**Kick-off: 48-inch bathroom vanity**

Our dealers refit family bathrooms and want a complete vanity: one basin, a faucet of our own, closed storage for small things and tall bottles, and an open place for towels. The look is a thick white top over dark wood and black metal. Plan for 2,000 a year at a factory cost of about $450.

**It must fit**
- Trade size: top 1,219 x 546 mm, 864 mm above the floor.
- Faucet holes on the 8-inch widespread pattern (203 mm between the outer two), so owners can change the faucet.
- 32 mm waste, 508 mm above the floor; G1/2 hot and cold supplies.
- Wall studs at 406 mm centres; skirting up to 20 mm thick and 150 mm high.
- Floors up to 10 mm out of level, often wet.

**It must do**
- Small-item compartments open at least 400 mm and carry 15 kg each. The towel space carries 20 kg.
- A 135 kg adult may sit on the front edge of the top.
- It must not tip with everything open and loaded and a 27 kg child climbing on it.
- Complete mass 100 kg at most; two people carry it upstairs in sections.
- Supply pressure 3 to 4 bar, 10 bar at worst. Flow at most 5.7 L/min at 4 bar.
- A 120 mm tumbler fits between deck level and the outlet.
- Metal in contact with water meets the lead-free rule for drinking water (0.25 % average).

**Who makes it**
We are a furniture shop with a light metal and plastics department. We have no stone saws. Our powder oven takes pieces up to 1,500 x 600 x 250 mm.

# The design

The loads come first, because they settle how the vanity stands. The adult on the top is 1,350 N. Hung on the wall, the unit's 90 kg would act about 273 mm out, half the depth, and that person 546 mm out, on the front edge. That is 241 + 737 = 978 Nm, and over the 0.36 m from a wall screw to the cabinet's lower edge it pulls about 2.7 kN from the studs. I put the weight on the floor instead and leave the wall only the tipping load.

Tipping is real. Four drawers with 15 kg each, fully out, have their middles 238 mm ahead of the front feet: 4 x 147 N x 0.238 m = 140 Nm. I estimate that the unit's own weight holds back about the same. The child then adds 265 N at the drawer front, 484 mm ahead of the feet, or 128 Nm. Two lag screws 732 mm above the floor must hold 128 / 0.732 = 175 N between them. That is small, but without the screws the vanity falls.

**What goes round the basin**

The basin hangs 210 mm below the slab, so it reaches 128 mm into the cabinet, with the trap below it. A wide drawer there would have to be cut round both. I put two doors in the middle, with 544 mm clear between the dividers for plumbing and bottles, and two drawers on each side. All four drawer boxes are the same.

The cabinet is 1,210 mm wide and 390 mm high, on a base 372 mm high. The waste therefore enters 136 mm above the cabinet's underside, through an opening in the back from 407 to 667 mm above the floor. The base is only 490 mm deep. Its shelf ends 26 mm from the wall, which clears the skirting.

**A top that looks thick**

Engineered marble would suit the look, but we can't saw it. The top holds 16.2 litres of material, which is about 40 kg in marble and 19 kg in acrylic. With the rest near 70 kg, marble also breaks the mass limit. I choose 20 mm acrylic slab, sawn and routed on our own machines.

A 20 mm slab alone is too weak in front of the basin, where a strip only 116 mm wide remains. If it had to span the 1,179 mm between the ends, 1,350 N in the middle would give 398 Nm and 51 MPa. A 102 mm apron, mitred to the slab, turns the strip into an angle section with a modulus of about 49,000 mm³, and the stress falls to 8 MPa. The apron makes the thick look and does the work. Four plywood battens under the slab pass load to the cabinet as well.

The basin is bought, in porcelain, and held under the slab by silicone and four clips. The slab overhangs the bowl by 5 mm all round, because fired sizes vary by 1 to 2 %.

**A base that fits the oven**

Wood legs on a wet floor would swell, so the base is S235 steel tube, 20 x 20 mm, powder coated. Welded whole it would be 1,206 x 490 x 365 mm, and the oven takes 250 mm. I weld two end frames, each 490 x 365 x 70 mm over its spigots, and join them with six loose rails. Each rail slides over a solid 16 mm spigot at either end and is clamped by two M6 screws on its inner face.

The shelf's 20 kg puts 100 N on each of two rails. Spread evenly, that is 14.6 Nm at most, and about 40 MPa where the rail is drilled for the shelf's bolts. All 200 N on one rail, over an inner bolt, would give 53 Nm and about 160 MPa, still under the 235 MPa at which S235 yields. Bought M8 glides level the feet: turned out by 12 mm, they keep 13 mm of thread.

**Cabinet and drawers**

Panels are 18 mm plywood, the back 6 mm, sawn, routed and dowelled, with wood-grain ABS bands on the edges in sight. Doors and drawer fronts are 16 mm plywood, which leaves 3.5 mm over the hinge cups. One divider serves both hands, since its slide and hinge pilots go right through. That saves a part number, as does a drawer front that is turned over for the other side.

Drawers run on bought 450 mm full-extension slides rated at 45 kg a pair. Contents, a climbing child and the drawer itself make 15 + 27 + 2.9 = 44.9 kg, which the 35 kg class would miss by 9.9 kg. That counts only for a spread load; a child on the drawer's front overloads the 45 kg class too. A slide needs a gap of 12.7 to 13.2 mm. The bay is 297 mm and the box 271 mm, so each gap is 13 mm. The box's rebates are gauged from the outer faces, which keeps its width free of the sheet's thickness. Each front hangs on four screws in 8 mm holes and can shift 2 mm each way to even out the 2.5 mm gaps.

The pulls are 10 mm stainless rod, bent, in die-cast zinc rosettes. At 24,000 a year the rosettes pay for a die.

**The faucet**

I buy what is hard to make: quarter-turn ceramic headworks, hoses and aerator. We make the bodies, spout and levers.

Each valve body is a tee, with the supply below, the headwork above and a branch to the spout. Milled from a block of 47 x 32 x 99 mm it would start at 1.25 kg. A forging starts at about half that, by estimate, so at 4,000 a year and this cost aim I forge it and turn the three ends. At 10 bar the widest wetted bore, 24 mm in a 32 mm barrel, sees 1 MPa x 12 / 4 = 3 MPa. The usual forging brass, CW617N, holds about 2 % lead, eight times the limit. I use CW724R, which holds 0.1 % at most and resists dezincification.

The branch can't pass a 35 mm hole, so the valves come up from below. An escutcheon is screwed on above the deck, and a nut with two M5 screws clamps from underneath.

The spout is 22 mm brass tube bent to a 55 mm radius and brazed into a turned body. The body is CW724R too and the tube C230, with 15 % zinc; C260 has 30 % and could dezincify. Its crown is 210 mm above the deck. The lowest point of its outlet is 137 mm up, and the middle of the outlet lies 38 mm inside the basin's opening.

**Assembly**

Weld and coat the end frames, add rails and shelf, and bolt on the cabinet, its slides already in. Fit the drawers and doors. Glue the top with its aprons and battens upside down, and mount faucet and basin in it while everything is in reach. On site, level the feet, drive the wall screws with the top still off, bed the top in caulk, and connect trap and supplies.

**Check against the brief**

- Trade size: met by the top, 1,219 x 546 mm at 864 mm. The pulls stand 33 mm in front of it.
- Faucet pattern: met, 203 mm with 35 mm holes.
- Waste and supplies: met; the opening clears the waste and the inlets are G1/2. The installer adds the supply hoses.
- Studs: met, holes 406 mm apart. Where the studs lie off the vanity's centre, the installer drills the rail afresh.
- Skirting: met, 26 mm for 20 mm. Floor: met, 12 mm of adjustment for 10 mm.
- Wet floor: the coating is to be tested.
- Drawer opening: met, 450 mm where 400 mm is asked, with the doors shut. A door left open stands in the way of the drawers beside it. The 15 kg and 20 kg loads are to be tested.
- Adult on the top: to be tested. Acrylic shouldn't carry much over 10 MPa for long, and the glued mitre must hold.
- Tipping: to be tested, and only with the wall screws in. The slides' 45 kg covers child, contents and drawer, 44.9 kg, but only when spread over the drawer. With the child on its front they see 27 kg x 0.47 m + 17.9 kg x 0.225 m = 16.7 kg m at the cabinet's mouth, against 10.1 kg m from the rated load, so they are overloaded by about two thirds and may bend. Before release a thicker class must replace them, which costs more and narrows the boxes, and it must be tested with the child's weight on the front of the open drawer.
- Mass: about 90 kg by estimate, to be weighed. It travels in two sections, with the top off.
- Pressure: to be tested; the hoses are rated at exactly 10 bar.
- Flow: met by the aerator's rating, 4.5 L/min at 4 bar, with 5.7 L/min allowed.
- Tumbler: met, 137 mm for a 120 mm glass.
- Lead-free rule: met. Valve bodies and spout body hold 0.1 % lead at most, the spout tube 0.05 %. Headworks and hoses are ordered to the 0.25 % rule, so the average can't exceed it. The C360 stems and escutcheons lie outside the waterway.
- Cost: not costed; parts, labour and dies have still to be priced against the $450. Forged bodies, the bought basin, shared parts and the single rail section serve it. The 45 kg slides and the lead-free brass cost more than the common kinds.

Some weak spots stay open. Acrylic scratches, and suffers from hot hair tools and solvents; the dealers must be asked whether they will sell it so. The hoses hang at their tightest permitted bend, 25 mm inside, so a longer pair with a wider loop should be tried. A drawer bay more than 0.4 mm too wide takes the slides out of their range, so each carcass must be gauged there before its slides go in.

design.py (build123d, millimetres) builds the pieces and their assembly, and ends with product, the parts list, where each made piece names the folder of its shop programs. Its other words: bodies: what moves as one, the first standing still; joins: how the copies of a body hold; joints: a tree, each at 0 in the pose drawn; order: each copy with the way it comes from, and how far; show: about six seconds of the product at work; stands: false if it is held, hung or bolted down; mounted: what a wall, door or bench holds; carries: the load of its use; yearly: how many are made in a year; spec: the ratings, loads, sizes and flows of such a product. Part 1 of 2:

FILE: design.py
from math import acos, degrees

from build123d import *


SIDES = (-1, 1)
UP, DOWN = (Align.CENTER, Align.CENTER, Align.MIN), (Align.CENTER, Align.CENTER, Align.MAX)

WIDTH, HEIGHT, APRON_H = 1219, 864, 102
DEPTH, SLAB = 546, 20
WALL_Y = DEPTH / 2
APRON_SECTION = [(0, 0), (0, -APRON_H), (SLAB, -APRON_H), (SLAB, -SLAB)]
BATTEN_X = 320
SPREAD, TAP_HOLE, TAP_Y = 203, 35, WALL_Y - 51  # 8 inch widespread faucet
TAP_X = (-SPREAD / 2, SPREAD / 2, 0)
BOWL_W, BOWL_D, BOWL_R, BOWL_H, BOWL_WALL = 460, 308, 30, 165, 10
RIM, RIM_T, CLIP_T, BASIN_H, DRAIN_HOLE, DRAIN_SET = 40, 11, 3, 210, 44.5, 76
BOWL_SET, OVERHANG, EDGE_R = 76, 5, 1.5  # the deck overhangs the bowl, whose fired size varies by 1 to 2 %
BOWL_Y = TAP_Y - BOWL_SET - BOWL_D / 2
CUT_OUT = (BOWL_W - 2 * OVERHANG, BOWL_D - 2 * OVERHANG, BOWL_R - OVERHANG)
DRAIN_Y = BOWL_Y + BOWL_D / 2 - DRAIN_SET
CLIPS = [(s * (BOWL_W / 2 + RIM + 10), BOWL_Y + y) for s in SIDES for y in (-100, 100)]
DRAIN_D, DRAIN_L, DRAIN_SEAT, STOPPER_LIFT, WASTE_Z = 41.91, 92, 170, 7, 508  # G1 1/4 drain
DRAIN_GASKET, DECK_GASKET, SQUEEZED = 2.5, 1.5, 0.8  # threads that pass through a gasket are taped
DRAIN_Z = HEIGHT - SLAB - DRAIN_SEAT + SQUEEZED * DRAIN_GASKET

# Base
BASE_W, BASE_H, TUBE, FOOT_H, GLIDE_D, GLIDE_H, SHELF_Z, SHELF_T = 1206, 372, 20, 7, 19, 5, 160, 15
BASE_D, TUBE_WALL, LEG_WALL, TUBE_R, VENT = 490, 1.5, 2, 2.5, 4
LEG_X, LEG_Y, LEG_L = (BASE_W - TUBE) / 2, (BASE_D - TUBE) / 2, BASE_H - FOOT_H
RAIL_L, END_RAIL_L = BASE_W - 2 * TUBE, BASE_D - 2 * TUBE
RAIL_Z = (FOOT_H + TUBE / 2, SHELF_Z - SHELF_T - TUBE / 2, BASE_H - TUBE / 2)
SHELF_L, SHELF_D = RAIL_L - 4, BASE_D + 4
TAB_SCREWS, BOLT_PITCH = (15, 35), 349
TAB_L, TAB, TAB_R, TAB_ROOT, TAB_BEVEL, M6_CLEAR = 50, 16, 1, 10, 30, 7
STUD_D, STUD_PITCH, STUD_L, PLUG_L = 8, 1.25, 25, 20  # M8 levelling glides; turned out by 12 they still have 13 in the thread
SHELF_BOLTS = [(k - 1.5) * BOLT_PITCH for k in range(4)]
CABINET_BOLTS = SHELF_BOLTS[::3]
INSERT_PILOT, FACE_BORE, SLEEVE_D, SLEEVE_L, SLEEVE_HOLE = 9, 12, 10, 19, 11
TIGHT = 0.08  # knocked-in inserts, drawn without their barbs

# Fronts; heights in the cabinet count from its underside
CABINET_W, CABINET_H = 1210, HEIGHT - APRON_H - BASE_H
GAP, DOOR_X = 2.5, 281.5
FRONT_T, BUMPER = 16, 4
FRONT_Y = -WALL_Y + 4 + FRONT_T  # back face of doors and drawer fronts
DOOR_W, DOOR_H = DOOR_X - GAP / 2, CABINET_H - GAP
FRONT_W, FRONT_H = CABINET_W / 2 - DOOR_X - GAP, (DOOR_H - GAP) / 2
FRONT_X = (CABINET_W - FRONT_W) / 2
DRAWER_Z = (FRONT_H / 2, DOOR_H - FRONT_H / 2)
PULL_PITCH, PULL_BAR, PULL_R, ROSETTE_D, ROSETTE_H, DOOR_PULL_X, DOOR_PULL_Z = 105, 10, 10, 24, 5, 40, 264
PULL_H, PULL_TAP, PULL_DRILL, ROSETTE_FLOOR, M4_CLEAR = 30, 9, 12, 2, 4.5

# 35 mm half-overlay cup hinge and 45 x 450 ball slide, with their makers' hole patterns; screws are short enough to stay in the boards
CUP, CUP_DEPTH, CUP_IN, OVERLAY, DOOR_SWING = 35, 11.5, 14, 9.5, 105
CUP_SCREWS, PLATE_SCREWS = [(-24, CUP_IN + 6), (24, CUP_IN + 6)], [(39.5, -16), (39.5, 16)]
PIN_DEEP, PIN_OUT, HINGE_PILOT = 8.6, 0.7, 2.5
HINGE_Z = (60, DOOR_H - 60)
SLIDE_L, SLIDE_STEEL, SLIDE_HEIGHTS, SLIDE_SET = 450, 1.2, (45, 37.4, 29.8), 5
SLIDE_T = 13  # the 12.7 slide runs in a gap of 12.7 to 13.2, and is drawn filling it
CABINET_HOLES, DRAWER_HOLES, PILOT = (37, 229, 421), (35, 225, 415), 2.8
SLIDE_Y = FRONT_Y + SLIDE_SET

# Carcass
BOARD, THIN, PLAY, GROOVE, BAND, BAND_EASE = 18, 6, 0.3, 8, 1, 0.8
CASE_Y, INNER_W, BAY_X = FRONT_Y + BUMPER + BAND, CABINET_W - 2 * BOARD, DOOR_X - OVERLAY
CASE_D, BACK_Y, DIVIDER_X = WALL_Y - CASE_Y, WALL_Y - BOARD - THIN, BAY_X + BOARD / 2
DIVIDER_H, GROOVE_Y = CABINET_H - 2 * BOARD, BACK_Y + (THIN - PLAY) / 2
BACK_W, BACK_H = INNER_W + 2 * GROOVE - 1, CABINET_H - BOARD + GROOVE - 1
OPENING_W, OPENING_H, OPENING_R, OPENING_Z = 305, 260, 20, 165
RAIL_W, BACK_SCREWS, WALL_SCREW, WALL_SCREW_X = 60, (80, 270), 8.5, 203
LAG_D, LAG_L, LAG_WASHER = 7.94, 76, 2  # 5/16 x 3 inch lag screws
DOWEL, EDGE_BORE, BOTTOM_DOWELS, RAIL_DOWELS = 8, 20, (-200, 0, 200), (-16, 16)
FRONT_RAIL_Y, WALL_RAIL_Z = CASE_Y + RAIL_W / 2, CABINET_H - RAIL_W / 2
SIDE_DOWELS = ([(y, BOARD / 2) for y in BOTTOM_DOWELS] + [(FRONT_RAIL_Y + y, CABINET_H - BOARD / 2) for y in RAIL_DOWELS]
               + [(WALL_Y - BOARD / 2, WALL_RAIL_Z + z) for z in RAIL_DOWELS])
SLIDE_PILOTS = [(SLIDE_Y + y, z) for z in DRAWER_Z for y in CABINET_HOLES]

# Boards are veneered plywood, sawn smaller by the ABS band that covers each edge in sight: its length and width
EDGINGS = {"Door side": (DOOR_H, FRONT_T), "Door end": (DOOR_W - 2 * BAND, FRONT_T), "Drawer long": (FRONT_W, FRONT_T), "Drawer end": (FRONT_H - 2 * BAND, FRONT_T),
           "Shelf long": (SHELF_L, SHELF_T), "Shelf end": (SHELF_D - 2 * BAND, SHELF_T), "Side": (CABINET_H, BOARD), "Divider": (DIVIDER_H, BOARD), "Long": (INNER_W, BOARD)}

# Drawer boxes; rebates and grooves are gauged from the outer face, so the sheet's thickness doesn't change the slides' gap
BOX_T, BOX_H, BOX_L, REBATE, ACCESS = 12, 140, SLIDE_L + 2 * SLIDE_SET, 5, 24
DRAWER_BAY = INNER_W / 2 - BAY_X - BOARD
BOX_W, BOX_X = DRAWER_BAY - 2 * SLIDE_T, (INNER_W - DRAWER_BAY) / 2
END_W, FLOOR_Z = BOX_W - 2 * (BOX_T - REBATE), 10 - BOX_H / 2
FLOOR_W, FLOOR_L = END_W - 1, BOX_L - 2 * (BOX_T - REBATE) - 1
FRONT_SCREWS, FRONT_HOLE = [(x, z) for x in (-95, 95) for z in (-35, 35)], 8

ROSE_D, ROSE_T, BODY_D, BODY_H, SPOUT_D, SPOUT_H, SPOUT_ARC = 52, 5, 33, 82, 22, 210, 150
HUB_H, STEM_D, BAR_H, BAR_Z, BAR_OUT, BAR_IN = 32, 13, 10, 51, 53, 18
BAR_T, SPIGOT_D, SPIGOT_L = 6, TAP_HOLE - 0.5, 5
ROSE_Z, SKIRT_Z = SQUEEZED * DECK_GASKET, ROSE_T + 0.8
SPOUT_WALL, SPOUT_R, SPOUT_TIP, SOCKET, SOCKET_D, MIX_D, MIX_Z = 4, 55, 33, 20, 22.2, 16, -25
SHANK_D, SHANK_PITCH, SHANK_Z, NECK_D, NECK_W = 30, 1.5, -45, 27.6, 3  # M30 x 1.5
VALVE_TOP, BARREL_D, BARREL_TOP, BARREL_FOOT, VALVE_AF, VALVE_FOOT = ROSE_T, 32, -36, -60, 24, -74
BRANCH_D, BRANCH_ROOT, BRANCH_L, BRANCH_BORE, FORGE_STOCK = 19, 19, 31, 8, 1
UNION_D, UNION_PITCH, UNION_NECK, UNION_GRIP, UNION_LIP, UNION_FACE, UNION_WASHER = 16.662, 1.337, 14, 7, -3, 14.8, 2  # G3/8 swivel nut
NUT_D, NUT_T, NUT_Z, WASHER_T, JACK_R, JACK_L, JACK_TURN = 54, 8, -23.5, 2, 22, 16, 45
PIPE_D, PIPE_PITCH, PIPE_CORE, INLET_L, INLET_D, INLET_NECK = 20.955, 1.814, 19, 20, 11, 18  # G1/2
HEAD_Z, HEAD_BORE, HEAD_DOWN, HEAD_UP, HEAD_THREAD, RECESS_D = -34, 25, 21, 30, 9.5, 24  # G1/2 ceramic headwork
SEAT_ROOM, SEAT_WASHER = 3, 3.6  # HEAD_DOWN is its length with the washer pressed; the washer is drawn free, 0.6 into the seat
SPLINE_D, SPLINE_L, SPLINE_PLAY, TEETH, M5_CLEAR = 8, 11.5, 0.1, 20, 5.5  # its 20-tooth spindle, tapped M5
SPLINE_TOP, SEAT_Z, RECESS_Z = HEAD_Z + HEAD_UP, HEAD_Z - HEAD_DOWN, HEAD_Z - HEAD_DOWN + 0.5
LEVER_BORE, PEG_D, PEG_TOP, PEG_FOOT, CHIP_D, CHIP_W = 14, 13.9, SPLINE_TOP + 27, SPLINE_TOP - 11, 8.6, 1.5
GUIDE_D, GUIDE_Z, SET_SCREW_Z, DIMPLE_D, DIMPLE_X = HEAD_BORE - 0.3, -2.5, 14, 4.2, 5
GLAND_D, GLAND_Z, GLAND_W, LEAD_IN = 22.5, 0, 2, 1.2  # 22 x 1.5 O-ring; bores that a ring enters open by LEAD_IN at 30 degrees or less
PORT_D, PORT_X, PORT_TAP, PORT_DRILL, PORT_Z = 10, 7, 12, 24, SEAT_Z + 6  # M10 x 1 hose ends
HOSE_BORE, HOSE_END, HOSE_X, RING_BORE, RING_DEPTH, RING_Z = 6, 10, SPREAD / 2 - BRANCH_L, 10.5, 3.5, 2.2  # 8 x 1.5 O-rings
HOSE_BEND = 30  # centre line of the loop; a DN6 hose may not be bent tighter than 25 inside
TAIL, UNION = Pos(PORT_X, 0, SHANK_Z), Location((HOSE_X, 0, PORT_Z), (0, 90, 0))  # the ends of a link hose
BRANCH = Location((0, 0, PORT_Z), (0, -90, 0))
VALVE_END = VALVE_FOOT - INLET_L
AERATOR_D, AERATOR_TAP, AERATOR_SEAT = 18.5, 6, 10.2  # M18.5 x 1 aerator
SPOUT_PATH = JernArc((0, SPOUT_H - SPOUT_D / 2 - SPOUT_R), (0, 1), SPOUT_R, SPOUT_ARC).moved(Plane.YZ.location)
OUTLET = Plane(SPOUT_PATH @ 1 + (SPOUT_PATH % 1) * SPOUT_TIP, x_dir=(1, 0, 0), z_dir=-(SPOUT_PATH % 1))


def holes(plane, points, d, depth):
    with Locations(plane), Locations(*points):
        Hole(d / 2, depth)


def cut(at, *size):
    with Locations(at):
        Box(*size, mode=Mode.SUBTRACT)


def rod(d, z0, z1, mode=Mode.ADD):
    with Locations((0, 0, (z0 + z1) / 2)):
        Cylinder(d / 2, abs(z1 - z0), mode=mode)


def turned(*profile, at=Pos(), mode=Mode.ADD):
    """A body of revolution about the z of at, from (diameter, z) corners."""
    revolve(at * Face(Wire.make_polygon([(d / 2, 0, z) for d, z in profile])), Axis.Z.located(at), mode=mode)


def hexagon(flats, z0, z1):
    with Locations((0, 0, min(z0, z1))):
        add(Solid.extrude(Face(Wire.make_polygon([Vector(flats / 3 ** 0.5, 0).rotate(Axis.Z, 60 * k) for k in range(6)])), (0, 0, abs(z1 - z0))))


def drilled(plane, points, d, depth):
    """Holes that end in the drill's 118 degree point."""
    holes(plane, points, d, depth)
    with Locations(plane.offset(-depth)), Locations(*points):
        Cone(0, d / 2, 0.3 * d, align=DOWN, mode=Mode.SUBTRACT)


def facing(origin, way):
    return Plane(origin, z_dir=way).location


# ---- Base

def make_tube(length, wall=TUBE_WALL):
    with BuildPart() as tube:
        with BuildSketch(Plane.YZ):
            RectangleRounded(TUBE, TUBE, TUBE_R)
            RectangleRounded(TUBE - 2 * wall, TUBE - 2 * wall, TUBE_R - wall, mode=Mode.SUBTRACT)
        extrude(amount=length / 2, both=True)
    return tube.part


def make_leg():
    return make_tube(LEG_L, LEG_WALL)


def make_end_rail():
    with BuildPart() as rail:
        add(make_tube(END_RAIL_L))
        holes(Plane.XY.offset(-TUBE / 2), [(0, 0)], VENT, TUBE / 4)  # vent for welding
    return rail.part


def make_long_rail(bolts):
    with BuildPart() as rail:
        add(make_tube(RAIL_L))
        holes(Plane.XZ.offset(-TUBE / 2), [(s * (RAIL_L / 2 - x), 0) for s in SIDES for x in TAB_SCREWS], M6_CLEAR, TUBE / 4)
        if bolts:
            holes(Plane.XY, [(x, 0) for x in bolts], M6_CLEAR, TUBE)
            holes(Plane.XY.offset(-TUBE / 2), [(x, 0) for x in bolts], SLEEVE_HOLE, TUBE / 4)  # the bolt's head bears on a sleeve, and that on the upper wall
    return rail.part


def make_rail_tab():
    # A spigot that fills the rail, which two M6 screws clamp to it; its root is bevelled all round, so the weld to the leg stays within the bar
    with BuildPart() as tab:
        with BuildSketch(Plane.YZ):
            RectangleRounded(TAB, TAB, TAB_R)
        extrude(amount=TAB_L)
        with BuildSketch(Plane.YZ):
            Rectangle(TAB_ROOT, TAB_ROOT)
        extrude(amount=TAB_L, taper=-TAB_BEVEL, mode=Mode.INTERSECT)
        holes(Plane.XY, [(x, 0) for x in TAB_SCREWS], 6, TAB)
    return tab.part


def make_shelf():
    with BuildPart() as shelf:
        Box(SHELF_L - 2 * BAND, SHELF_D - 2 * BAND, SHELF_T, align=UP)
        holes(Plane.XY, [(x, s * LEG_Y) for x in SHELF_BOLTS for s in SIDES], INSERT_PILOT, FACE_BORE)
    return shelf.part


def edging_section(width):
    """The glued face is at y = 0; the outer edges are eased."""
    half = [(0, width / 2), (BAND - BAND_EASE, width / 2), (BAND, width / 2 - BAND_EASE)]
    return [(y, -z) for y, z in half] + half[::-1]


def make_edging(name):
    length, width = EDGINGS[name]
    with BuildPart() as edging:
        with BuildSketch(Plane.YZ):
            Polygon(*edging_section(width), align=None)
        extrude(amount=length / 2, both=True)
    return edging.part


# ---- Carcass

def make_side(s):
    with BuildPart() as side:
        with Locations((s * BOARD / 2, CASE_Y + CASE_D / 2)):
            Box(BOARD, CASE_D, CABINET_H, align=UP)
        cut((s * GROOVE / 2, GROOVE_Y, CABINET_H / 2), GROOVE, THIN + PLAY, CABINET_H)
        holes(Plane.YZ, SIDE_DOWELS, DOWEL, FACE_BORE)
        holes(Plane.YZ, SLIDE_PILOTS, PILOT, BOARD - 4)
    return side.part


def make_bottom():
    with BuildPart() as bottom:
        with Locations((0, CASE_Y + CASE_D / 2)):
            Box(INNER_W, CASE_D, BOARD, align=UP)
        cut((0, GROOVE_Y, BOARD - GROOVE / 2), INNER_W, THIN + PLAY, GROOVE)
        for s in SIDES:
            holes(Plane.YZ.offset(s * INNER_W / 2), [(y, BOARD / 2) for y in BOTTOM_DOWELS], DOWEL, EDGE_BORE)
            holes(Plane.XY.offset(BOARD), [(s * DIVIDER_X, y) for y in BOTTOM_DOWELS], DOWEL, FACE_BORE)
            holes(Plane.XY, [(x, s * LEG_Y) for x in CABINET_BOLTS], INSERT_PILOT, FACE_BORE)
    return bottom.part


def make_divider():
    with BuildPart() as divider:
        with Locations((0, (CASE_Y + BACK_Y) / 2, BOARD)):
            Box(BOARD, BACK_Y - CASE_Y, DIVIDER_H, align=UP)
        holes(Plane.YZ, SLIDE_PILOTS, PILOT, BOARD)  # pilots go through, so that one divider serves both hands
        holes(Plane.YZ, [(FRONT_Y + y, z + dz) for z in HINGE_Z for y, dz in PLATE_SCREWS], HINGE_PILOT, BOARD)
        holes(Plane.XY.offset(BOARD), [(0, y) for y in BOTTOM_DOWELS], DOWEL, EDGE_BORE)
        holes(Plane.XY.offset(BOARD + DIVIDER_H), [(0, FRONT_RAIL_Y + y) for y in RAIL_DOWELS], DOWEL, EDGE_BORE)
        holes(Plane.XZ.offset(-BACK_Y), [(0, z) for z in BACK_SCREWS], PILOT, EDGE_BORE)
    return divider.part


def make_rail(blind, through):
    with BuildPart() as rail:
        Box(INNER_W, RAIL_W, BOARD)
        for s in SIDES:
            holes(Plane.YZ.offset(s * INNER_W / 2), [(y, 0) for y in RAIL_DOWELS], DOWEL, EDGE_BORE)
        if blind:
            holes(Plane.XY.offset(-BOARD / 2), blind, DOWEL, FACE_BORE)
        if through:
            holes(Plane.XY, through, WALL_SCREW, BOARD)
    return rail.part


def make_front_rail():
    return make_rail([(s * DIVIDER_X, y) for s in SIDES for y in RAIL_DOWELS], [])


def make_wall_rail():
    # Two lag screws keep loaded drawers from tipping the vanity; where the studs miss these holes, the installer drills the rail over them
    return make_rail([], [(s * WALL_SCREW_X, 0) for s in SIDES])


def make_back():
    with BuildPart() as back:
        with BuildSketch(Plane.XZ):
            with Locations((0, CABINET_H - BACK_H / 2)):
                Rectangle(BACK_W, BACK_H)
            with Locations((0, OPENING_Z)):
                RectangleRounded(OPENING_W, OPENING_H, OPENING_R, mode=Mode.SUBTRACT)
        extrude(amount=THIN)
        holes(Plane.XZ, [(s * WALL_SCREW_X, WALL_RAIL_Z) for s in SIDES], WALL_SCREW, THIN)
        with Locations(*[facing((s * DIVIDER_X, 0, z), (0, 1, 0)) for s in SIDES for z in BACK_SCREWS]):
            CounterSinkHole(M4_CLEAR / 2, 4, counter_sink_angle=90)
    return back.part


# ---- Doors, drawers and pulls

def make_door(s):
    """The banded hinge edge is at x = 0, the back face at y = 0."""
    with BuildPart() as door:
        with Locations((-s * DOOR_W / 2, -FRONT_T / 2, DOOR_H / 2)):
            Box(DOOR_W - 2 * BAND, FRONT_T, DOOR_H - 2 * BAND)
        holes(Plane.XZ, [(-s * (OVERLAY + CUP_IN), z) for z in HINGE_Z], CUP + PLAY, CUP_DEPTH + 1)
        holes(Plane.XZ, [(-s * (OVERLAY + x), z + dz) for z in HINGE_Z for dz, x in CUP_SCREWS], HINGE_PILOT, CUP_DEPTH + 1)
        holes(Plane.XZ, [(s * (DOOR_PULL_X - DOOR_X), DOOR_PULL_Z + h * PULL_PITCH / 2) for h in SIDES], M4_CLEAR, FRONT_T)
    return door.part


def make_drawer_front():
    """Drawn for the right-hand stack; turned upside down it fits the left."""
    with BuildPart() as front:
        with Locations((0, -FRONT_T / 2)):
            Box(FRONT_W - 2 * BAND, FRONT_T, FRONT_H - 2 * BAND)
        holes(Plane.XZ, [(h * PULL_PITCH / 2, 0) for h in SIDES], M4_CLEAR, FRONT_T)
        holes(Plane.XZ, [(x + BOX_X - FRONT_X, z) for x, z in FRONT_SCREWS], PILOT, FRONT_T - 3)
    return front.part


def box_wall(length):
    """A wall of the drawer box, its inner face at y = 0, grooved for the floor."""
    with Locations((0, -BOX_T / 2)):
        Box(length, BOX_T, BOX_H)
    cut((0, -REBATE / 2, FLOOR_Z + (THIN + PLAY) / 2), length, REBATE, THIN + PLAY)


def make_box_side():
    with BuildPart() as side:
        box_wall(BOX_L)
        for s in SIDES:
            cut((s * (BOX_L - BOX_T) / 2, -REBATE / 2), BOX_T, REBATE, BOX_H)
        holes(Plane.XZ, [(x - SLIDE_L / 2, 0) for x in DRAWER_HOLES], PILOT, BOX_T)
    return side.part


def make_box_front():
    with BuildPart() as front:
        box_wall(END_W)
        holes(Plane.XZ, [(s * PULL_PITCH / 2, 0) for s in SIDES], ACCESS, BOX_T)  # room for the pull's screws
        holes(Plane.XZ, FRONT_SCREWS, FRONT_HOLE, BOX_T)  # the drawer front shifts 2 each way to even out its gaps
    return front.part


def make_box_back():
    with BuildPart() as back:
        box_wall(END_W)
    return back.part


def make_box_floor():
    with BuildPart() as floor:
        Box(FLOOR_W, FLOOR_L, THIN, align=UP)
    return floor.part


def make_pull():
    # A bent rod that stands in two cast rosettes: the bar is too thick to die-cast
    with BuildPart() as pull:
        with BuildLine(Plane.XZ):
            FilletPolyline((-PULL_PITCH / 2, 0), (-PULL_PITCH / 2, PULL_H), (PULL_PITCH / 2, PULL_H), (PULL_PITCH / 2, 0), radius=PULL_R)
        with BuildSketch(), Locations((-PULL_PITCH / 2, 0)):
            Circle(PULL_BAR / 2)
        sweep()
        holes(Plane.XY, [(s * PULL_PITCH / 2, 0) for s in SIDES], 4, PULL_TAP)
        holes(Plane.XY, [(s * PULL_PITCH / 2, 0) for s in SIDES], 3.3, PULL_DRILL)
    return pull.part

def make_rosette():
    with BuildPart() as rosette:
        turned((M4_CLEAR + 0.2, 0), (ROSETTE_D, 0), (ROSETTE_D - 0.4, ROSETTE_H), (PULL_BAR + 0.7, ROSETTE_H), (PULL_BAR + 0.5, ROSETTE_FLOOR), (M4_CLEAR, ROSETTE_FLOOR))
        _, floor, top = rosette.edges().filter_by(GeomType.CIRCLE).group_by(Axis.Z)
        fillet(top.sort_by(SortBy.RADIUS)[-1], 3)
        fillet(floor.sort_by(SortBy.RADIUS)[-1], 0.3)
    return rosette.part

# ---- Top

def make_deck():
    with BuildPart() as deck:
        with BuildSketch():
            Rectangle(WIDTH, DEPTH)
        extrude(amount=-SLAB, taper=45)
        with BuildSketch(), Locations((0, BOWL_Y)):
            RectangleRounded(*CUT_OUT)
        extrude(amount=-SLAB, mode=Mode.SUBTRACT)
        fillet(deck.faces().sort_by(Axis.Z)[-1].inner_wires()[0].edges(), EDGE_R)
        holes(Plane.XY, [(x, TAP_Y) for x in TAP_X], TAP_HOLE, SLAB)
        holes(Plane.XY.offset(-SLAB), CLIPS, 6, SLAB / 2)
    return deck.part


def make_apron(length):
    with BuildPart() as apron:
        with BuildSketch(Plane.YZ):
            Polygon(*APRON_SECTION, align=None)
        extrude(amount=length / 2, both=True)
        for s in SIDES:
            split(bisect_by=Plane((s * length / 2, 0, 0), z_dir=(-s, -1, 0)))
    return apron.part


def make_batten():
    with BuildPart() as batten:
        Box(BOARD, DEPTH - 2 * SLAB - 2, APRON_H - SLAB, align=DOWN)
    return batten.part


# ---- Faucet

def make_escutcheon():
    with BuildPart() as rose:
        rod(ROSE_D, ROSE_Z, ROSE_T)
        rod(SPIGOT_D, ROSE_Z, -SPIGOT_L)
        rod(SHANK_D, -SPIGOT_L, ROSE_T, Mode.SUBTRACT)
        chamfer(rose.edges().group_by(Axis.Z)[-1].sort_by(SortBy.RADIUS)[-1], 0.5)
    return rose.part


def make_valve_forging():
    # A tee that parts on y = 0; a spanner on its hexagon holds it against headwork and supply nut
    top, end, tip, inlet = VALVE_TOP + FORGE_STOCK, VALVE_END - FORGE_STOCK, BRANCH_L + FORGE_STOCK, round(PIPE_D) + 2 * FORGE_STOCK
    with BuildPart() as forging:
        hexagon(VALVE_AF, BARREL_FOOT, VALVE_FOOT - 4)
        turned((0, BARREL_FOOT), (BARREL_D, BARREL_FOOT), (BARREL_D, VALVE_FOOT), (inlet - 1, VALVE_FOOT - 3), (0, VALVE_FOOT - 3), mode=Mode.INTERSECT)
        turned((0, top + 1.3), (BARREL_D - 3, top), (BARREL_D, top - 1.5), (BARREL_D, BARREL_FOOT), (inlet, BARREL_FOOT - 4),
               (inlet, end + 1.5), (inlet - 3, end), (0, end - 0.9))
        turned((0, 0), (BRANCH_D, 0), (BRANCH_D, tip - 1.5), (BRANCH_D - 3, tip), (0, tip + 0.7), at=BRANCH)
        fillet(forging.edges(Select.NEW).filter_by_position(Axis.X, -BARREL_D, -1).filter_by(GeomType.BSPLINE), 2)
    return forging.part


def make_valve_body():
    off = 2 * BARREL_D
    with BuildPart() as body:
        add(make_valve_forging())
        turned((0, VALVE_TOP), (SHANK_D - 2, VALVE_TOP), (SHANK_D, VALVE_TOP - 1), (SHANK_D, BARREL_TOP + NECK_W), (NECK_D, BARREL_TOP + NECK_W),
               (NECK_D, BARREL_TOP), (off, BARREL_TOP), (off, off), (0, off), mode=Mode.SUBTRACT)
        turned((0, VALVE_END), (PIPE_D - 3, VALVE_END), (PIPE_D, VALVE_END + 1.5), (PIPE_D, VALVE_FOOT - NECK_W), (INLET_NECK, VALVE_FOOT - NECK_W),
               (INLET_NECK, VALVE_FOOT), (off, VALVE_FOOT), (off, VALVE_END - off), (0, VALVE_END - off), mode=Mode.SUBTRACT)
        turned((0, BRANCH_L), (UNION_D - 2, BRANCH_L), (UNION_D, BRANCH_L - 1), (UNION_D, BRANCH_ROOT + NECK_W), (UNION_NECK, BRANCH_ROOT + NECK_W),
               (UNION_NECK, BRANCH_ROOT), (off, BRANCH_ROOT), (off, off), (0, off), at=BRANCH, mode=Mode.SUBTRACT)
        turned((0, VALVE_TOP), (HEAD_BORE + LEAD_IN, VALVE_TOP), (HEAD_BORE, VALVE_TOP - 1.5), (HEAD_BORE, HEAD_Z), (0, HEAD_Z), mode=Mode.SUBTRACT)
        rod(PIPE_D, HEAD_Z, HEAD_Z - HEAD_THREAD, Mode.SUBTRACT)
        rod(RECESS_D, HEAD_Z - HEAD_THREAD, RECESS_Z, Mode.SUBTRACT)  # leads the water round the cage to the branch
        rod(PIPE_CORE, HEAD_Z, SEAT_Z, Mode.SUBTRACT)
        rod(INLET_D, SEAT_Z, VALVE_END, Mode.SUBTRACT)
        holes(Plane.YZ.offset(-BRANCH_L), [(0, PORT_Z)], BRANCH_BORE, BRANCH_L)
    return body.part


def make_spout_body():
    ports = [(s * PORT_X, 0) for s in SIDES]
    with BuildPart() as body:
        turned((0, BODY_H), (BODY_D - 1, BODY_H), (BODY_D, BODY_H - 0.5), (BODY_D, ROSE_T), (NECK_D, ROSE_T), (NECK_D, ROSE_T - NECK_W),
               (SHANK_D, ROSE_T - NECK_W), (SHANK_D, SHANK_Z + 1), (SHANK_D - 2, SHANK_Z), (0, SHANK_Z))
        rod(SOCKET_D, BODY_H, BODY_H - SOCKET, Mode.SUBTRACT)
        rod(MIX_D, BODY_H, MIX_Z, Mode.SUBTRACT)
        for d, depth in ((RING_BORE, RING_DEPTH), (PORT_D, PORT_TAP)):
            holes(Plane.XY.offset(SHANK_Z), ports, d, depth)
        with Locations(*[facing((x, y, SHANK_Z), (0, 0, -1)) for x, y in ports]):
            CounterSinkHole(RING_BORE / 2, (RING_BORE + LEAD_IN) / 2, RING_DEPTH, counter_sink_angle=60)
        drilled(Plane((0, 0, SHANK_Z), (1, 0, 0), (0, 0, -1)), ports, PORT_D - 1, PORT_DRILL)
    return body.part


def make_spout():
    with BuildPart() as spout:
        with BuildLine():
            Line((0, 0, BODY_H - SOCKET), SPOUT_PATH @ 0)
            add(SPOUT_PATH)
            Line(SPOUT_PATH @ 1, OUTLET.origin)
        with BuildSketch(Plane.XY.offset(BODY_H - SOCKET)):
            Circle(SPOUT_D / 2)
            Circle(SPOUT_D / 2 - SPOUT_WALL, mode=Mode.SUBTRACT)
        sweep()
        holes(OUTLET, [(0, 0)], AERATOR_D, AERATOR_TAP)
        holes(OUTLET, [(0, 0)], AERATOR_D - 1, AERATOR_SEAT)
    return spout.part


def spline(d):
    corners = [Vector(r, 0).rotate(Axis.Z, 360 * k / TEETH + turn) for k in range(TEETH) for r, turn in ((d / 2 - 0.5, 0), (d / 2, 4.5), (d / 2, 13.5))]
    return [(p.X, p.Y) for p in corners]


def make_stem():
    # Screwed down on the spindle; its flange runs in the valve body, shuts splashes out of it with an O-ring, and seats the lever
    with BuildPart() as stem:
        turned((M5_CLEAR, PEG_TOP), (PEG_D - 1, PEG_TOP), (PEG_D, PEG_TOP - 0.5), (PEG_D, SKIRT_Z), (GUIDE_D, SKIRT_Z), (GUIDE_D, GLAND_Z + GLAND_W),
               (GLAND_D, GLAND_Z + GLAND_W), (GLAND_D, GLAND_Z), (GUIDE_D, GLAND_Z), (GUIDE_D, GUIDE_Z), (PEG_D, GUIDE_Z), (PEG_D, PEG_FOOT), (M5_CLEAR, PEG_FOOT))
        with BuildSketch(Plane.XY.offset(PEG_FOOT)):
            Polygon(*spline(SPLINE_D + SPLINE_PLAY), align=None)
        extrude(amount=SPLINE_TOP - PEG_FOOT, mode=Mode.SUBTRACT)
        rod(CHIP_D, SPLINE_TOP - CHIP_W, SPLINE_TOP, Mode.SUBTRACT)  # room for the broach's chips
        holes(Plane.YZ.offset(PEG_D / 2), [(0, SET_SCREW_Z)], DIMPLE_D, PEG_D / 2 - DIMPLE_X)  # the lever's set screw stands in it and drives
    return stem.part


def make_lever(machined=True):
    with BuildPart() as lever:
        turned((0, SKIRT_Z), (BODY_D, SKIRT_Z), (BODY_D, HUB_H - 0.5), (STEM_D, HUB_H), (STEM_D, BAR_Z), (0, BAR_Z))
        fillet(lever.edges().filter_by(GeomType.CIRCLE).filter_by_position(Axis.Z, HUB_H - 1, HUB_H + 1), 0.6)
        with Locations((0, 0, BAR_Z)):
            Sphere(STEM_D / 2)
        with BuildSketch(Plane.XZ), Locations((-BAR_IN, BAR_Z)):
            RectangleRounded(BAR_IN + BAR_OUT, BAR_H, 0.6, align=Align.MIN)
        extrude(amount=BAR_T / 2, both=True, taper=1.5)
        with BuildPart(mode=Mode.SUBTRACT) as pocket:  # cored round the boss and a web for the set screw
            with BuildSketch(Plane.XY.offset(SKIRT_Z)):
                Circle(BODY_D / 2 - 2)
                Circle(LEVER_BORE / 2 + 2, mode=Mode.SUBTRACT)
                Rectangle(BODY_D, 6, align=(Align.MIN, Align.CENTER), mode=Mode.SUBTRACT)
                fillet(vertices(), 2)
            extrude(amount=HUB_H - SKIRT_Z - 3.5, taper=1.2)
            fillet(pocket.faces().sort_by(Axis.Z)[-1].edges(), 0.8)
        turned((0, SKIRT_Z), (LEVER_BORE - 0.5, SKIRT_Z), (LEVER_BORE - 1.5, HUB_H - 4.5), (LEVER_BORE - 3.5, HUB_H - 3.5), (7, HUB_H - 3),
               (5, BAR_Z + 3), (0, BAR_Z + 3), mode=Mode.SUBTRACT)
        if machined:
            drilled(Plane((0, 0, SKIRT_Z), z_dir=(0, 0, -1)), [(0, 0)], LEVER_BORE, PEG_TOP + 1 - SKIRT_Z)
            holes(Plane.YZ.offset(BODY_D / 2), [(0, SET_SCREW_Z)], 4, BODY_D / 2 - 1)
    return lever.part


# ---- Bought parts

def make_screw(d, length, head_d, head_h, dome=None):
    with BuildPart() as screw:
        turned((0, -length), (d - 1, -length), (d, 0.5 - length), (d, 0), (head_d, 0), (head_d, head_h), (0, head_h))
        fillet(screw.edges().group_by(Axis.Z)[-1], dome or 0.8 * head_h)
        with BuildSketch(Plane.XY.offset(head_h)):
            RegularPolygon(d / 3, 6, major_radius=False)
        extrude(amount=-0.6 * head_h, mode=Mode.SUBTRACT)
    return screw.part


def make_set_screw():
    with BuildPart() as screw:
        turned((0, -10), (3.1, -10), (4, -9.5), (4, 0), (2, 0), (2, -2.5), (0, -2.5))
    return screw.part


def make_wood_screw(d, length):
    with BuildPart() as screw:
        turned((0, -length), (0.3, -length), (d, 1.2 * d - length), (d, -d / 2), (2 * d, 0), (0, 0))
    return screw.part


def make_ring(outer, bore, z0, z1):
    with BuildPart() as ring:
        rod(outer, z0, z1)
        if bore:
            rod(bore, z0, z1, Mode.SUBTRACT)
    return ring.part


def make_lag_screw():
    with BuildPart() as screw:
        turned((0, -LAG_L), (1, -LAG_L), (LAG_D, LAG_D - LAG_L), (LAG_D, 0), (0, 0))
        hexagon(12.7, 0, 5.5)
    return screw.part


def make_front_screw():
    with BuildPart() as screw:
        turned((0, -25), (0.3, -25), (4, -20), (4, 0), (14, 0), (14, 1), (8, 1.2), (6, 3), (0, 3))
    return screw.part


def make_drain_nut():
    with BuildPart() as nut:
        hexagon(49, -8, 0)
        rod(62, 0, -2)
        rod(DRAIN_D, 0, -8, Mode.SUBTRACT)
    return nut.part


def make_back_nut():
    # Spun on by hand; two screws, turned from below, then press a washer against the deck
    with BuildPart() as nut:
        with BuildSketch():
            Circle(SHANK_D / 2 + 4)
            SlotOverall(NUT_D, 12)
            Circle(SHANK_D / 2, mode=Mode.SUBTRACT)
        extrude(amount=-NUT_T)
        holes(Plane.XY, [(s * JACK_R, 0) for s in SIDES], 5, NUT_T)
    return nut.part


def make_foot_insert():
    grip = TUBE - 2 * LEG_WALL + TIGHT
    with BuildPart() as insert:
        with BuildSketch():
            RectangleRounded(TUBE, TUBE, TUBE_R)
        extrude(amount=GLIDE_H - FOOT_H)
        with BuildSketch():
            RectangleRounded(grip, grip, TUBE_R - LEG_WALL)
        extrude(amount=PLUG_L)
        rod(STUD_D, GLIDE_H - FOOT_H, PLUG_L, Mode.SUBTRACT)
    return insert.part


def make_foot():
    with BuildPart() as foot:
        rod(GLIDE_D, 0, GLIDE_H)
        fillet(foot.faces().sort_by(Axis.Z)[0].edges(), 3)
        rod(STUD_D, GLIDE_H, GLIDE_H + STUD_L)
    return foot.part


def make_hinge_arm():
    with BuildPart() as arm:
        with BuildSketch(), Locations((39.5, 0)):
            SlotOverall(46, 14, rotation=90)
            Rectangle(38, 16)
        extrude(amount=2)
        with Locations((0, 0, 2)), Locations(*PLATE_SCREWS):
            CounterSinkHole(2.1, 3.5, counter_sink_angle=90)
        with Locations((36.5, 0, 7)):
            Box(46, 13, 10)
        with BuildSketch(Plane.XZ):
            Polygon((-10.7, 10.3), (3, 10.3), (14.5, 5), (14.5, 12), (5, 15.3), (-10.7, 15.3), align=None)
            with Locations((-PIN_DEEP - 1.35, 6 - PIN_OUT)):
                Rectangle(1.5, 12)
            with Locations((-PIN_DEEP, -PIN_OUT)):
                Circle(1.5)
                Circle(1.03, mode=Mode.SUBTRACT)
        extrude(amount=3.8, both=True)
    return arm.part


def make_hinge_cup():
    with BuildPart() as cup:
        with BuildSketch(Plane.YZ):
            with Locations((0, CUP_IN)):
                Circle(CUP / 2 + 1.2)
            with Locations((0, CUP_SCREWS[0][1])):
                SlotOverall(62, 13)
        extrude(amount=1.2)
        with Locations(Location((-CUP_DEPTH / 2, 0, CUP_IN), (0, 90, 0))):
            Cylinder(CUP / 2, CUP_DEPTH)
        holes(Plane.YZ, [(0, CUP_IN)], CUP - 1.2, CUP_DEPTH - 0.5)
        holes(Plane.YZ, CUP_SCREWS, 4.2, 2)
        with Locations(Location((-PIN_DEEP, 0, -PIN_OUT), (90, 0, 0))):
            Cylinder(1, 14.8)
    return cup.part


def make_slide_rail(k):
    """Rail k of a slide: 0 on the cabinet, 1 in the middle with its rows of balls, 2 on the drawer."""
    web, lip, hem = ((0, 10.9, 1.5), (3.4, 11.3, 1.5), (SLIDE_T, 5.2, 0))[k]
    height, t = SLIDE_HEIGHTS[k], SLIDE_STEEL
    rows = [[(s * (a + b - 2 * t) / 4, 7.6) for s in SIDES] for a, b in zip(SLIDE_HEIGHTS, SLIDE_HEIGHTS[1:])]
    with BuildPart() as rail:
        with BuildSketch(Plane.YZ.offset(-t * (k == 1))):
            with Locations((0, (web + lip) / 2)):
                Rectangle(height, abs(lip - web))
                Rectangle(height - 2 * t, abs(lip - web) - 2 * t, mode=Mode.SUBTRACT)
            with Locations((0, lip)):
                Rectangle(height - 2 * t - 2 * hem, 3 * t, mode=Mode.SUBTRACT)
        extrude(amount=(0, 3 + t, 3)[k] - SLIDE_L)
        if k == 1:
            for row, middle in zip(rows, (0.74, 0.26)):
                with Locations(Plane.YZ.offset(-middle * SLIDE_L)), Locations(*row):
                    Cylinder(1.75, 0.44 * SLIDE_L)
        else:  # the tracks; those of the cabinet rail end short, and stop the balls at half the travel
            with Locations(Plane.YZ.offset(-0.02 * SLIDE_L * (k == 0))), Locations(*rows[k // 2]):
                Cylinder(1.8, SLIDE_L, align=DOWN, mode=Mode.SUBTRACT)
        if k == 0:
            with Locations((t / 2 - SLIDE_L, 0, 0)):
                Box(t, height / 3, SLIDE_T - 3, align=UP)  # the stop at the back
        holes(Plane.XY.offset(web), [(-x, 0) for x in (DRAWER_HOLES if k == 2 else CABINET_HOLES)], 10 if k == 1 else 4.5, 2)
    return rail.part


def bowl(wall):
    """The bowl's hollow, grown by wall; the drain is at the origin and the floor falls toward it."""
    with BuildPart() as hollow:
        with BuildSketch(Plane.XZ):
            Ellipse(BOWL_W / 2 + wall, BOWL_H + wall)
        extrude(amount=BOWL_D, dir=(0, 1, -0.02), both=True)
        split(bisect_by=Plane((0, DRAIN_SET + wall, 0), z_dir=(0, -1, 0.05)))
        split(bisect_by=Plane((0, DRAIN_SET - BOWL_D - wall, 0), z_dir=(0, 1, 0.18)))
        fillet(hollow.faces().filter_by(GeomType.PLANE).edges(), BOWL_R + wall)
        split(bisect_by=Plane.XY, keep=Keep.BOTTOM)
    return hollow.part


def make_basin():
    shell, ahead = bowl(BOWL_WALL), (Align.CENTER, Align.MAX, Align.MAX)
    duct = bowl(32) & Box(44, BOWL_D, BASIN_H, align=ahead)
    overflow = (bowl(26) & Pos(0, 0, -30) * Box(28, BOWL_D, BASIN_H, align=ahead)) - shell
    with BuildPart() as basin:
        with BuildSketch(), Locations((0, BOWL_Y - DRAIN_Y)):
            RectangleRounded(BOWL_W + 2 * RIM, BOWL_D + 2 * RIM, BOWL_R + RIM)
        extrude(amount=-RIM_T)
        add([shell, duct])
        rod(70, -DRAIN_SEAT, -BASIN_H)
        add([bowl(0), overflow], mode=Mode.SUBTRACT)
        holes(Plane.XZ.offset(BOWL_D - DRAIN_SET - 4), [(0, -45)], 20, 12)
        rod(63, 0, -DRAIN_SEAT, Mode.SUBTRACT)
        rod(DRAIN_HOLE, 0, -BASIN_H, Mode.SUBTRACT)
    return basin.part


def make_basin_clip():
    with BuildPart() as clip:
        with BuildSketch(Plane.XZ):
            Polygon((-24, -RIM_T), (-24, -RIM_T - CLIP_T), (18, -RIM_T - CLIP_T), (18, 0), (18 - CLIP_T, 0), (18 - CLIP_T, -RIM_T), align=None)
        extrude(amount=12.5, both=True)
        with BuildSketch():
            SlotOverall(16, 5.5)
        extrude(amount=-RIM_T - CLIP_T, mode=Mode.SUBTRACT)
    return clip.part


def make_drain():
    with BuildPart() as drain:
        turned((34, 2), (60, 2), (60, 0), (DRAIN_D, 0), (DRAIN_D, -DRAIN_L), (34, -DRAIN_L))
        holes(Plane.XZ, [(0, -15)], 14, DRAIN_D)  # windows for the overflow
        with Locations((0, 0, -30)):
            Box(36, 4, 8)
        rod(14, -12, -34)  # push latch and spring
        rod(8.2, -12, -34, Mode.SUBTRACT)
    return drain.part


def make_stopper():
    with BuildPart() as stopper:
        turned((0, -32), (8, -32), (8, 2), (58, 2), (58, 4), (40, 7), (0, 8))
    return stopper.part


def make_trap():
    drop = DRAIN_Z - DRAIN_L - WASTE_Z
    with BuildPart() as trap:
        turned((DRAIN_D, 12), (52, 12), (52, -4), (38, -4), (38, 24 - drop), (62, 24 - drop), (62, -drop - 80), (0, -drop - 80), (0, -drop - 77),
               (56, -drop - 77), (56, 21 - drop), (36, 21 - drop), (36, -drop - 66), (32, -drop - 66), (32, 0), (DRAIN_D, 0))
        with BuildSketch(Plane.XZ.offset(-24)), Locations((0, -drop)):
            Circle(16)
        extrude(amount=DRAIN_Y + 24 - WALL_Y)
        with BuildSketch(Plane.XZ.offset(-20)), Locations((0, -drop)):
            Circle(14)
        extrude(amount=DRAIN_Y + 20 - WALL_Y, mode=Mode.SUBTRACT)
    return trap.part


def make_headwork():
    with BuildPart() as body:
        turned((8.2, 16.5), (12.4, 16.5), (12.4, 2.5), (24, 2.5), (24, 0), (PIPE_D, 0), (PIPE_D, -9), (18.2, -9), (18.2, 1 - HEAD_DOWN),
               (15.8, 1 - HEAD_DOWN), (15.8, SEAT_ROOM - HEAD_DOWN), (10, SEAT_ROOM - HEAD_DOWN), (10, 5 - HEAD_DOWN), (0, 5 - HEAD_DOWN), (0, -5.4), (11.2, -5.4), (11.2, -2.95), (8.2, -2.95))
        with BuildSketch(Plane.XY.offset(2.5)):
            RegularPolygon(8.5, 6, major_radius=False)
            Circle(4.1, mode=Mode.SUBTRACT)
        extrude(amount=6)
        cut((0, 0, -14.5), 20, 11.3, 5)  # windows of the cage
    return body.part


def make_seat_washer():
    return make_ring(15.6, 10, SEAT_ROOM - HEAD_DOWN - SEAT_WASHER, SEAT_ROOM - HEAD_DOWN)


def make_spindle():
    with BuildPart() as spindle:
        rod(SPLINE_D, -5, HEAD_UP - SPLINE_L)
        rod(11, -5, -3)  # the collar that keeps it in the headwork
        with BuildSketch(Plane.XY.offset(HEAD_UP)):
            Polygon(*spline(SPLINE_D), align=None)
        extrude(amount=-SPLINE_L)
        rod(5, HEAD_UP, HEAD_UP - 18, Mode.SUBTRACT)
    return spindle.part

def make_link_hose(neck):
    # The hose with the short neck is tightened first; the hexagon of the one with the long neck lies below its ferrule
    elbow, low = 7, -125
    leg = HOSE_X + UNION_LIP - 2 - UNION_GRIP - elbow
    flare = degrees(acos((leg - PORT_X) / (2 * HOSE_BEND)))
    with BuildPart() as tail:  # hexagon, ferrule, shoulder, O-ring groove and thread
        hexagon(11, -neck, -neck - 5)
        rod(12, -neck - 5, -neck - 20)
        rod(HOSE_BORE, -neck, -neck - 20, Mode.SUBTRACT)
        turned((HOSE_BORE, -1.5), (12.5, -1.5), (12.5, 0), (PORT_D, 0), (PORT_D, RING_Z - 1), (8.1, RING_Z - 1), (8.1, RING_Z + 1), (PORT_D, RING_Z + 1),
               (PORT_D, HOSE_END), (HOSE_BORE, HOSE_END))
    with BuildPart() as hose:
        with BuildLine(Plane.XZ):
            FilletPolyline((HOSE_X + UNION_LIP, PORT_Z), (leg, PORT_Z), (leg, low), radius=elbow)
            knee = JernArc((leg, low), (0, -1), HOSE_BEND, flare)
            loop = JernArc(knee @ 1, knee % 1, HOSE_BEND, -180 - flare)
            Line(loop @ 1, (PORT_X, SHANK_Z - 1.5))
        with BuildSketch(Plane.YZ.offset(HOSE_X + UNION_LIP)), Locations((0, PORT_Z)):
            Circle(PORT_D / 2)
            Circle(HOSE_BORE / 2, mode=Mode.SUBTRACT)
        sweep()
        flange, ferrule = make_ring(UNION_FACE, HOSE_BORE, UNION_LIP, -SQUEEZED * UNION_WASHER), make_ring(12, HOSE_BORE + 2, -15, -30)
        add([TAIL * tail.part, UNION * flange, Pos(leg, 0, PORT_Z) * ferrule])
    return hose.part


def make_swivel_nut():
    with BuildPart() as nut:
        hexagon(19, UNION_LIP - 2, UNION_GRIP)
        rod(UNION_D, UNION_LIP, UNION_GRIP, Mode.SUBTRACT)
        rod(PORT_D + 0.6, UNION_LIP - 2, UNION_LIP, Mode.SUBTRACT)
    return nut.part


def make_aerator():
    with BuildPart() as aerator:
        turned((0, 0), (AERATOR_D, 0), (AERATOR_D, 5), (17.1, 5), (17.1, 9), (13, 9), (13, 3), (0, 3))
        holes(Plane.XY, [p.position for p in HexLocations(1.15, 9, 9).local_locations if p.position.length < 5.6], 1.7, 3)
        with PolarLocations(AERATOR_D / 2 - 0.8, 8):  # notches for its key
            Box(2.4, 2, 3, mode=Mode.SUBTRACT)
    return aerator.part


if __name__ == "__main__":
    CABINET, TOP, TAPS = Pos(0, 0, BASE_H), Pos(0, 0, HEIGHT), Pos(0, TAP_Y, HEIGHT)
    DRAIN, BOSS = Pos(0, DRAIN_Y, DRAIN_Z), Pos(0, DRAIN_Y, HEIGHT - SLAB - BASIN_H)
    OVER, TURN = Rot(180, 0, 0), {-1: Rot(0, 0, 180), 1: Rot(0, 0, 0)}
    corners = [(s, f) for s in SIDES for f in SIDES]
    stacks = [(s, BASE_H + z) for s in SIDES for z in DRAWER_Z]
    boxes = [Pos(s * BOX_X, FRONT_Y + BOX_L / 2, z) for s, z in stacks]
    fronts = [Location((s * FRONT_X, FRONT_Y, z), (0, 90 - 90 * s, 0)) for s, z in stacks]
    slides = [Plane((s * BOX_X + h * DRAWER_BAY / 2, SLIDE_Y, z), (0, -1, 0), (-h, 0, 0)).location for s, z in stacks for h in SIDES]
    hinges = [Plane((s * BAY_X, FRONT_Y, BASE_H + z), (0, 1, 0), (-s, 0, 0)).location for s in SIDES for z in HINGE_Z]
    pulls = [p * Location((0, -FRONT_T, 0), (90, 0, 0)) for p in fronts + [CABINET * Location((s * DOOR_PULL_X, FRONT_Y, DOOR_PULL_Z), (0, 90, 0)) for s in SIDES]]
    bolts = [Pos(x, f * LEG_Y, z) * OVER for z, row in zip(RAIL_Z[1:], (SHELF_BOLTS, CABINET_BOLTS)) for x in row for f in SIDES]
    clips = [TOP * Pos(x, y, -SLAB) * TURN[1 if x > 0 else -1] for x, y in CLIPS]
    valves = [TAPS * Pos(s * SPREAD / 2, 0) * TURN[s] for s in SIDES]
    heads = [p * Pos(0, 0, HEAD_Z) for p in valves]
    dowels = ([Pos(s * DIVIDER_X, y, BOARD + 4) for s in SIDES for y in BOTTOM_DOWELS]
              + [Pos(s * DIVIDER_X, FRONT_RAIL_Y + y, CABINET_H - BOARD - 4) for s in SIDES for y in RAIL_DOWELS]
              + [Location((s * (INNER_W / 2 - 4), y, z), (0, 90, 0)) for s in SIDES for y, z in SIDE_DOWELS])
    jacks = [TAPS * Pos(x, 0, NUT_Z) * Rot(0, 0, JACK_TURN) for x in TAP_X]
    lags = [CABINET * facing((s * WALL_SCREW_X, BACK_Y, WALL_RAIL_Z), (0, -1, 0)) for s in SIDES]
    door_middles = [CABINET * Location((s * (DOOR_X - DOOR_W / 2), FRONT_Y - FRONT_T / 2, DOOR_H / 2), (90, 0, 0)) for s in SIDES]
    front_middles = [Location((s * FRONT_X, FRONT_Y - FRONT_T / 2, z), (90, 0, 0)) for s, z in stacks]
    shelf_middle = [Pos(0, 0, SHELF_Z - SHELF_T / 2)]

    def edges(middles, across, turn=0):
        """Two opposite edges of each board."""
        return [p * Rot(0, 0, turn) * TURN[s] * Pos(0, across / 2 - BAND) for p in middles for s in SIDES]

    def upright_edges(x):
        return [CABINET * Plane((s * x, CASE_Y, CABINET_H / 2), (0, 0, 1), (1, 0, 0)).location for s in SIDES]

    def at(piece, places):
        return [place * piece for place in places]

    def long_rails(z):
        return [Pos(0, f * LEG_Y, z) * TURN[-f] for f in SIDES]

    assembly = Compound(children=[
        *at(make_leg(), [Location((s * LEG_X, f * LEG_Y, FOOT_H + LEG_L / 2), (0, 90, 0)) for s, f in corners]),  # Leg
        *at(make_end_rail(), [Location((s * LEG_X, 0, z), (0, 0, 90)) for s in SIDES for z in RAIL_Z]),  # End rail
        *at(make_rail_tab(), [Pos(s * RAIL_L / 2, f * (LEG_Y - TUBE / 2 + TUBE_WALL + TAB / 2), z) * TURN[-s] * Rot(90, 0, 0) for s, f in corners for z in RAIL_Z]),  # Rail tab
        *at(make_foot_insert(), [Pos(s * LEG_X, f * LEG_Y, FOOT_H) for s, f in corners]),  # Foot insert
        *at(make_foot(), [Pos(s * LEG_X, f * LEG_Y) for s, f in corners]),  # Foot
        *at(make_long_rail([]), long_rails(RAIL_Z[0])),  # Floor rail
        *at(make_long_rail(SHELF_BOLTS), long_rails(RAIL_Z[1])),  # Shelf rail
        *at(make_long_rail(CABINET_BOLTS), long_rails(RAIL_Z[2])),  # Top rail
        *at(make_screw(6, 10, 10.5, 3.3), [facing((s * (RAIL_L / 2 - x), f * (LEG_Y - TUBE / 2), z), (0, -f, 0)) for f, s in corners for z in RAIL_Z for x in TAB_SCREWS]),  # Rail screw
        Pos(0, 0, SHELF_Z - SHELF_T) * make_shelf(),  # Shelf-1
        *at(make_edging("Shelf long"), edges(shelf_middle, SHELF_D)),  # Shelf long edging
        *at(make_edging("Shelf end"), edges(shelf_middle, SHELF_L, -90)),  # Shelf end edging
        *at(make_ring(INSERT_PILOT + TIGHT, 6, -10, 0), [p * Pos(0, 0, -TUBE / 2) for p in bolts]),  # Wood insert
        *at(make_ring(SLEEVE_D, 6.4, 0, SLEEVE_L), [p * Pos(0, 0, TUBE_WALL - TUBE / 2) for p in bolts]),  # Sleeve
        *at(make_screw(6, 30, 10.5, 3.3), [p * Pos(0, 0, TUBE_WALL - TUBE / 2 + SLEEVE_L) for p in bolts]),  # Frame bolt
        CABINET * make_bottom(),  # Bottom-1
        CABINET * Pos(-INNER_W / 2, 0) * make_side(-1),  # Left side-1
        CABINET * Pos(INNER_W / 2, 0) * make_side(1),  # Right side-1
        *at(make_divider(), [CABINET * Pos(s * DIVIDER_X, 0) for s in SIDES]),  # Divider
        CABINET * Pos(0, FRONT_RAIL_Y, CABINET_H - BOARD / 2) * make_front_rail(),  # Front rail-1
        CABINET * Location((0, WALL_Y - BOARD / 2, WALL_RAIL_Z), (90, 0, 0)) * make_wall_rail(),  # Wall rail-1
        CABINET * Pos(0, BACK_Y + THIN) * make_back(),  # Back-1
        *at(make_edging("Side"), upright_edges((INNER_W + BOARD) / 2)),  # Side edging
        *at(make_edging("Divider"), upright_edges(DIVIDER_X)),  # Divider edging
        *at(make_edging("Long"), [CABINET * Pos(0, CASE_Y, z) * TURN[-1] for z in (BOARD / 2, CABINET_H - BOARD / 2)]),  # Long edging
        *at(make_ring(24, 8.4, 0, LAG_WASHER), lags),  # Wall washer
        *at(make_lag_screw(), [p * Pos(0, 0, LAG_WASHER) for p in lags]),  # Wall screw
        *at(make_ring(DOWEL, 0, -15, 15), [CABINET * p for p in dowels]),  # Dowel
        *at(make_wood_screw(4, 25), [CABINET * facing((s * DIVIDER_X, BACK_Y + THIN, z), (0, 1, 0)) for s in SIDES for z in BACK_SCREWS]),  # Back screw
        *at(make_slide_rail(0), slides),  # Slide cabinet rail
        *at(make_slide_rail(1), slides),  # Slide middle rail
        *at(make_slide_rail(2), slides),  # Slide drawer rail
        *at(make_wood_screw(4, 16), [p * Pos(-x, 0, SLIDE_STEEL + 1.75) for p in slides for x in CABINET_HOLES]),  # Slide screw
        *at(make_wood_screw(4, 12), [p * Pos(-x, 0, SLIDE_T - SLIDE_STEEL - 1.75) * OVER for p in slides for x in DRAWER_HOLES]),  # Box screw
        *at(make_box_side(), [p * Location((h * (BOX_W / 2 - BOX_T), 0), (0, 0, 90 * h)) for p in boxes for h in SIDES]),  # Box side
        *at(make_box_front(), [p * Pos(0, BOX_T - BOX_L / 2) for p in boxes]),  # Box front
        *at(make_box_back(), [p * Pos(0, BOX_L / 2 - BOX_T) * TURN[-1] for p in boxes]),  # Box back
        *at(make_box_floor(), [p * Pos(0, 0, FLOOR_Z) for p in boxes]),  # Box floor
        *at(make_drawer_front(), fronts),  # Drawer front
        *at(make_edging("Drawer long"), edges(front_middles, FRONT_H)),  # Drawer long edging
        *at(make_edging("Drawer end"), edges(front_middles, FRONT_W, -90)),  # Drawer end edging
        *at(make_front_screw(), [p * facing((x, BOX_T - BOX_L / 2, z), (0, 1, 0)) for p in boxes for x, z in FRONT_SCREWS]),  # Front screw
        CABINET * Pos(-DOOR_X, FRONT_Y) * make_door(-1),  # Left door-1
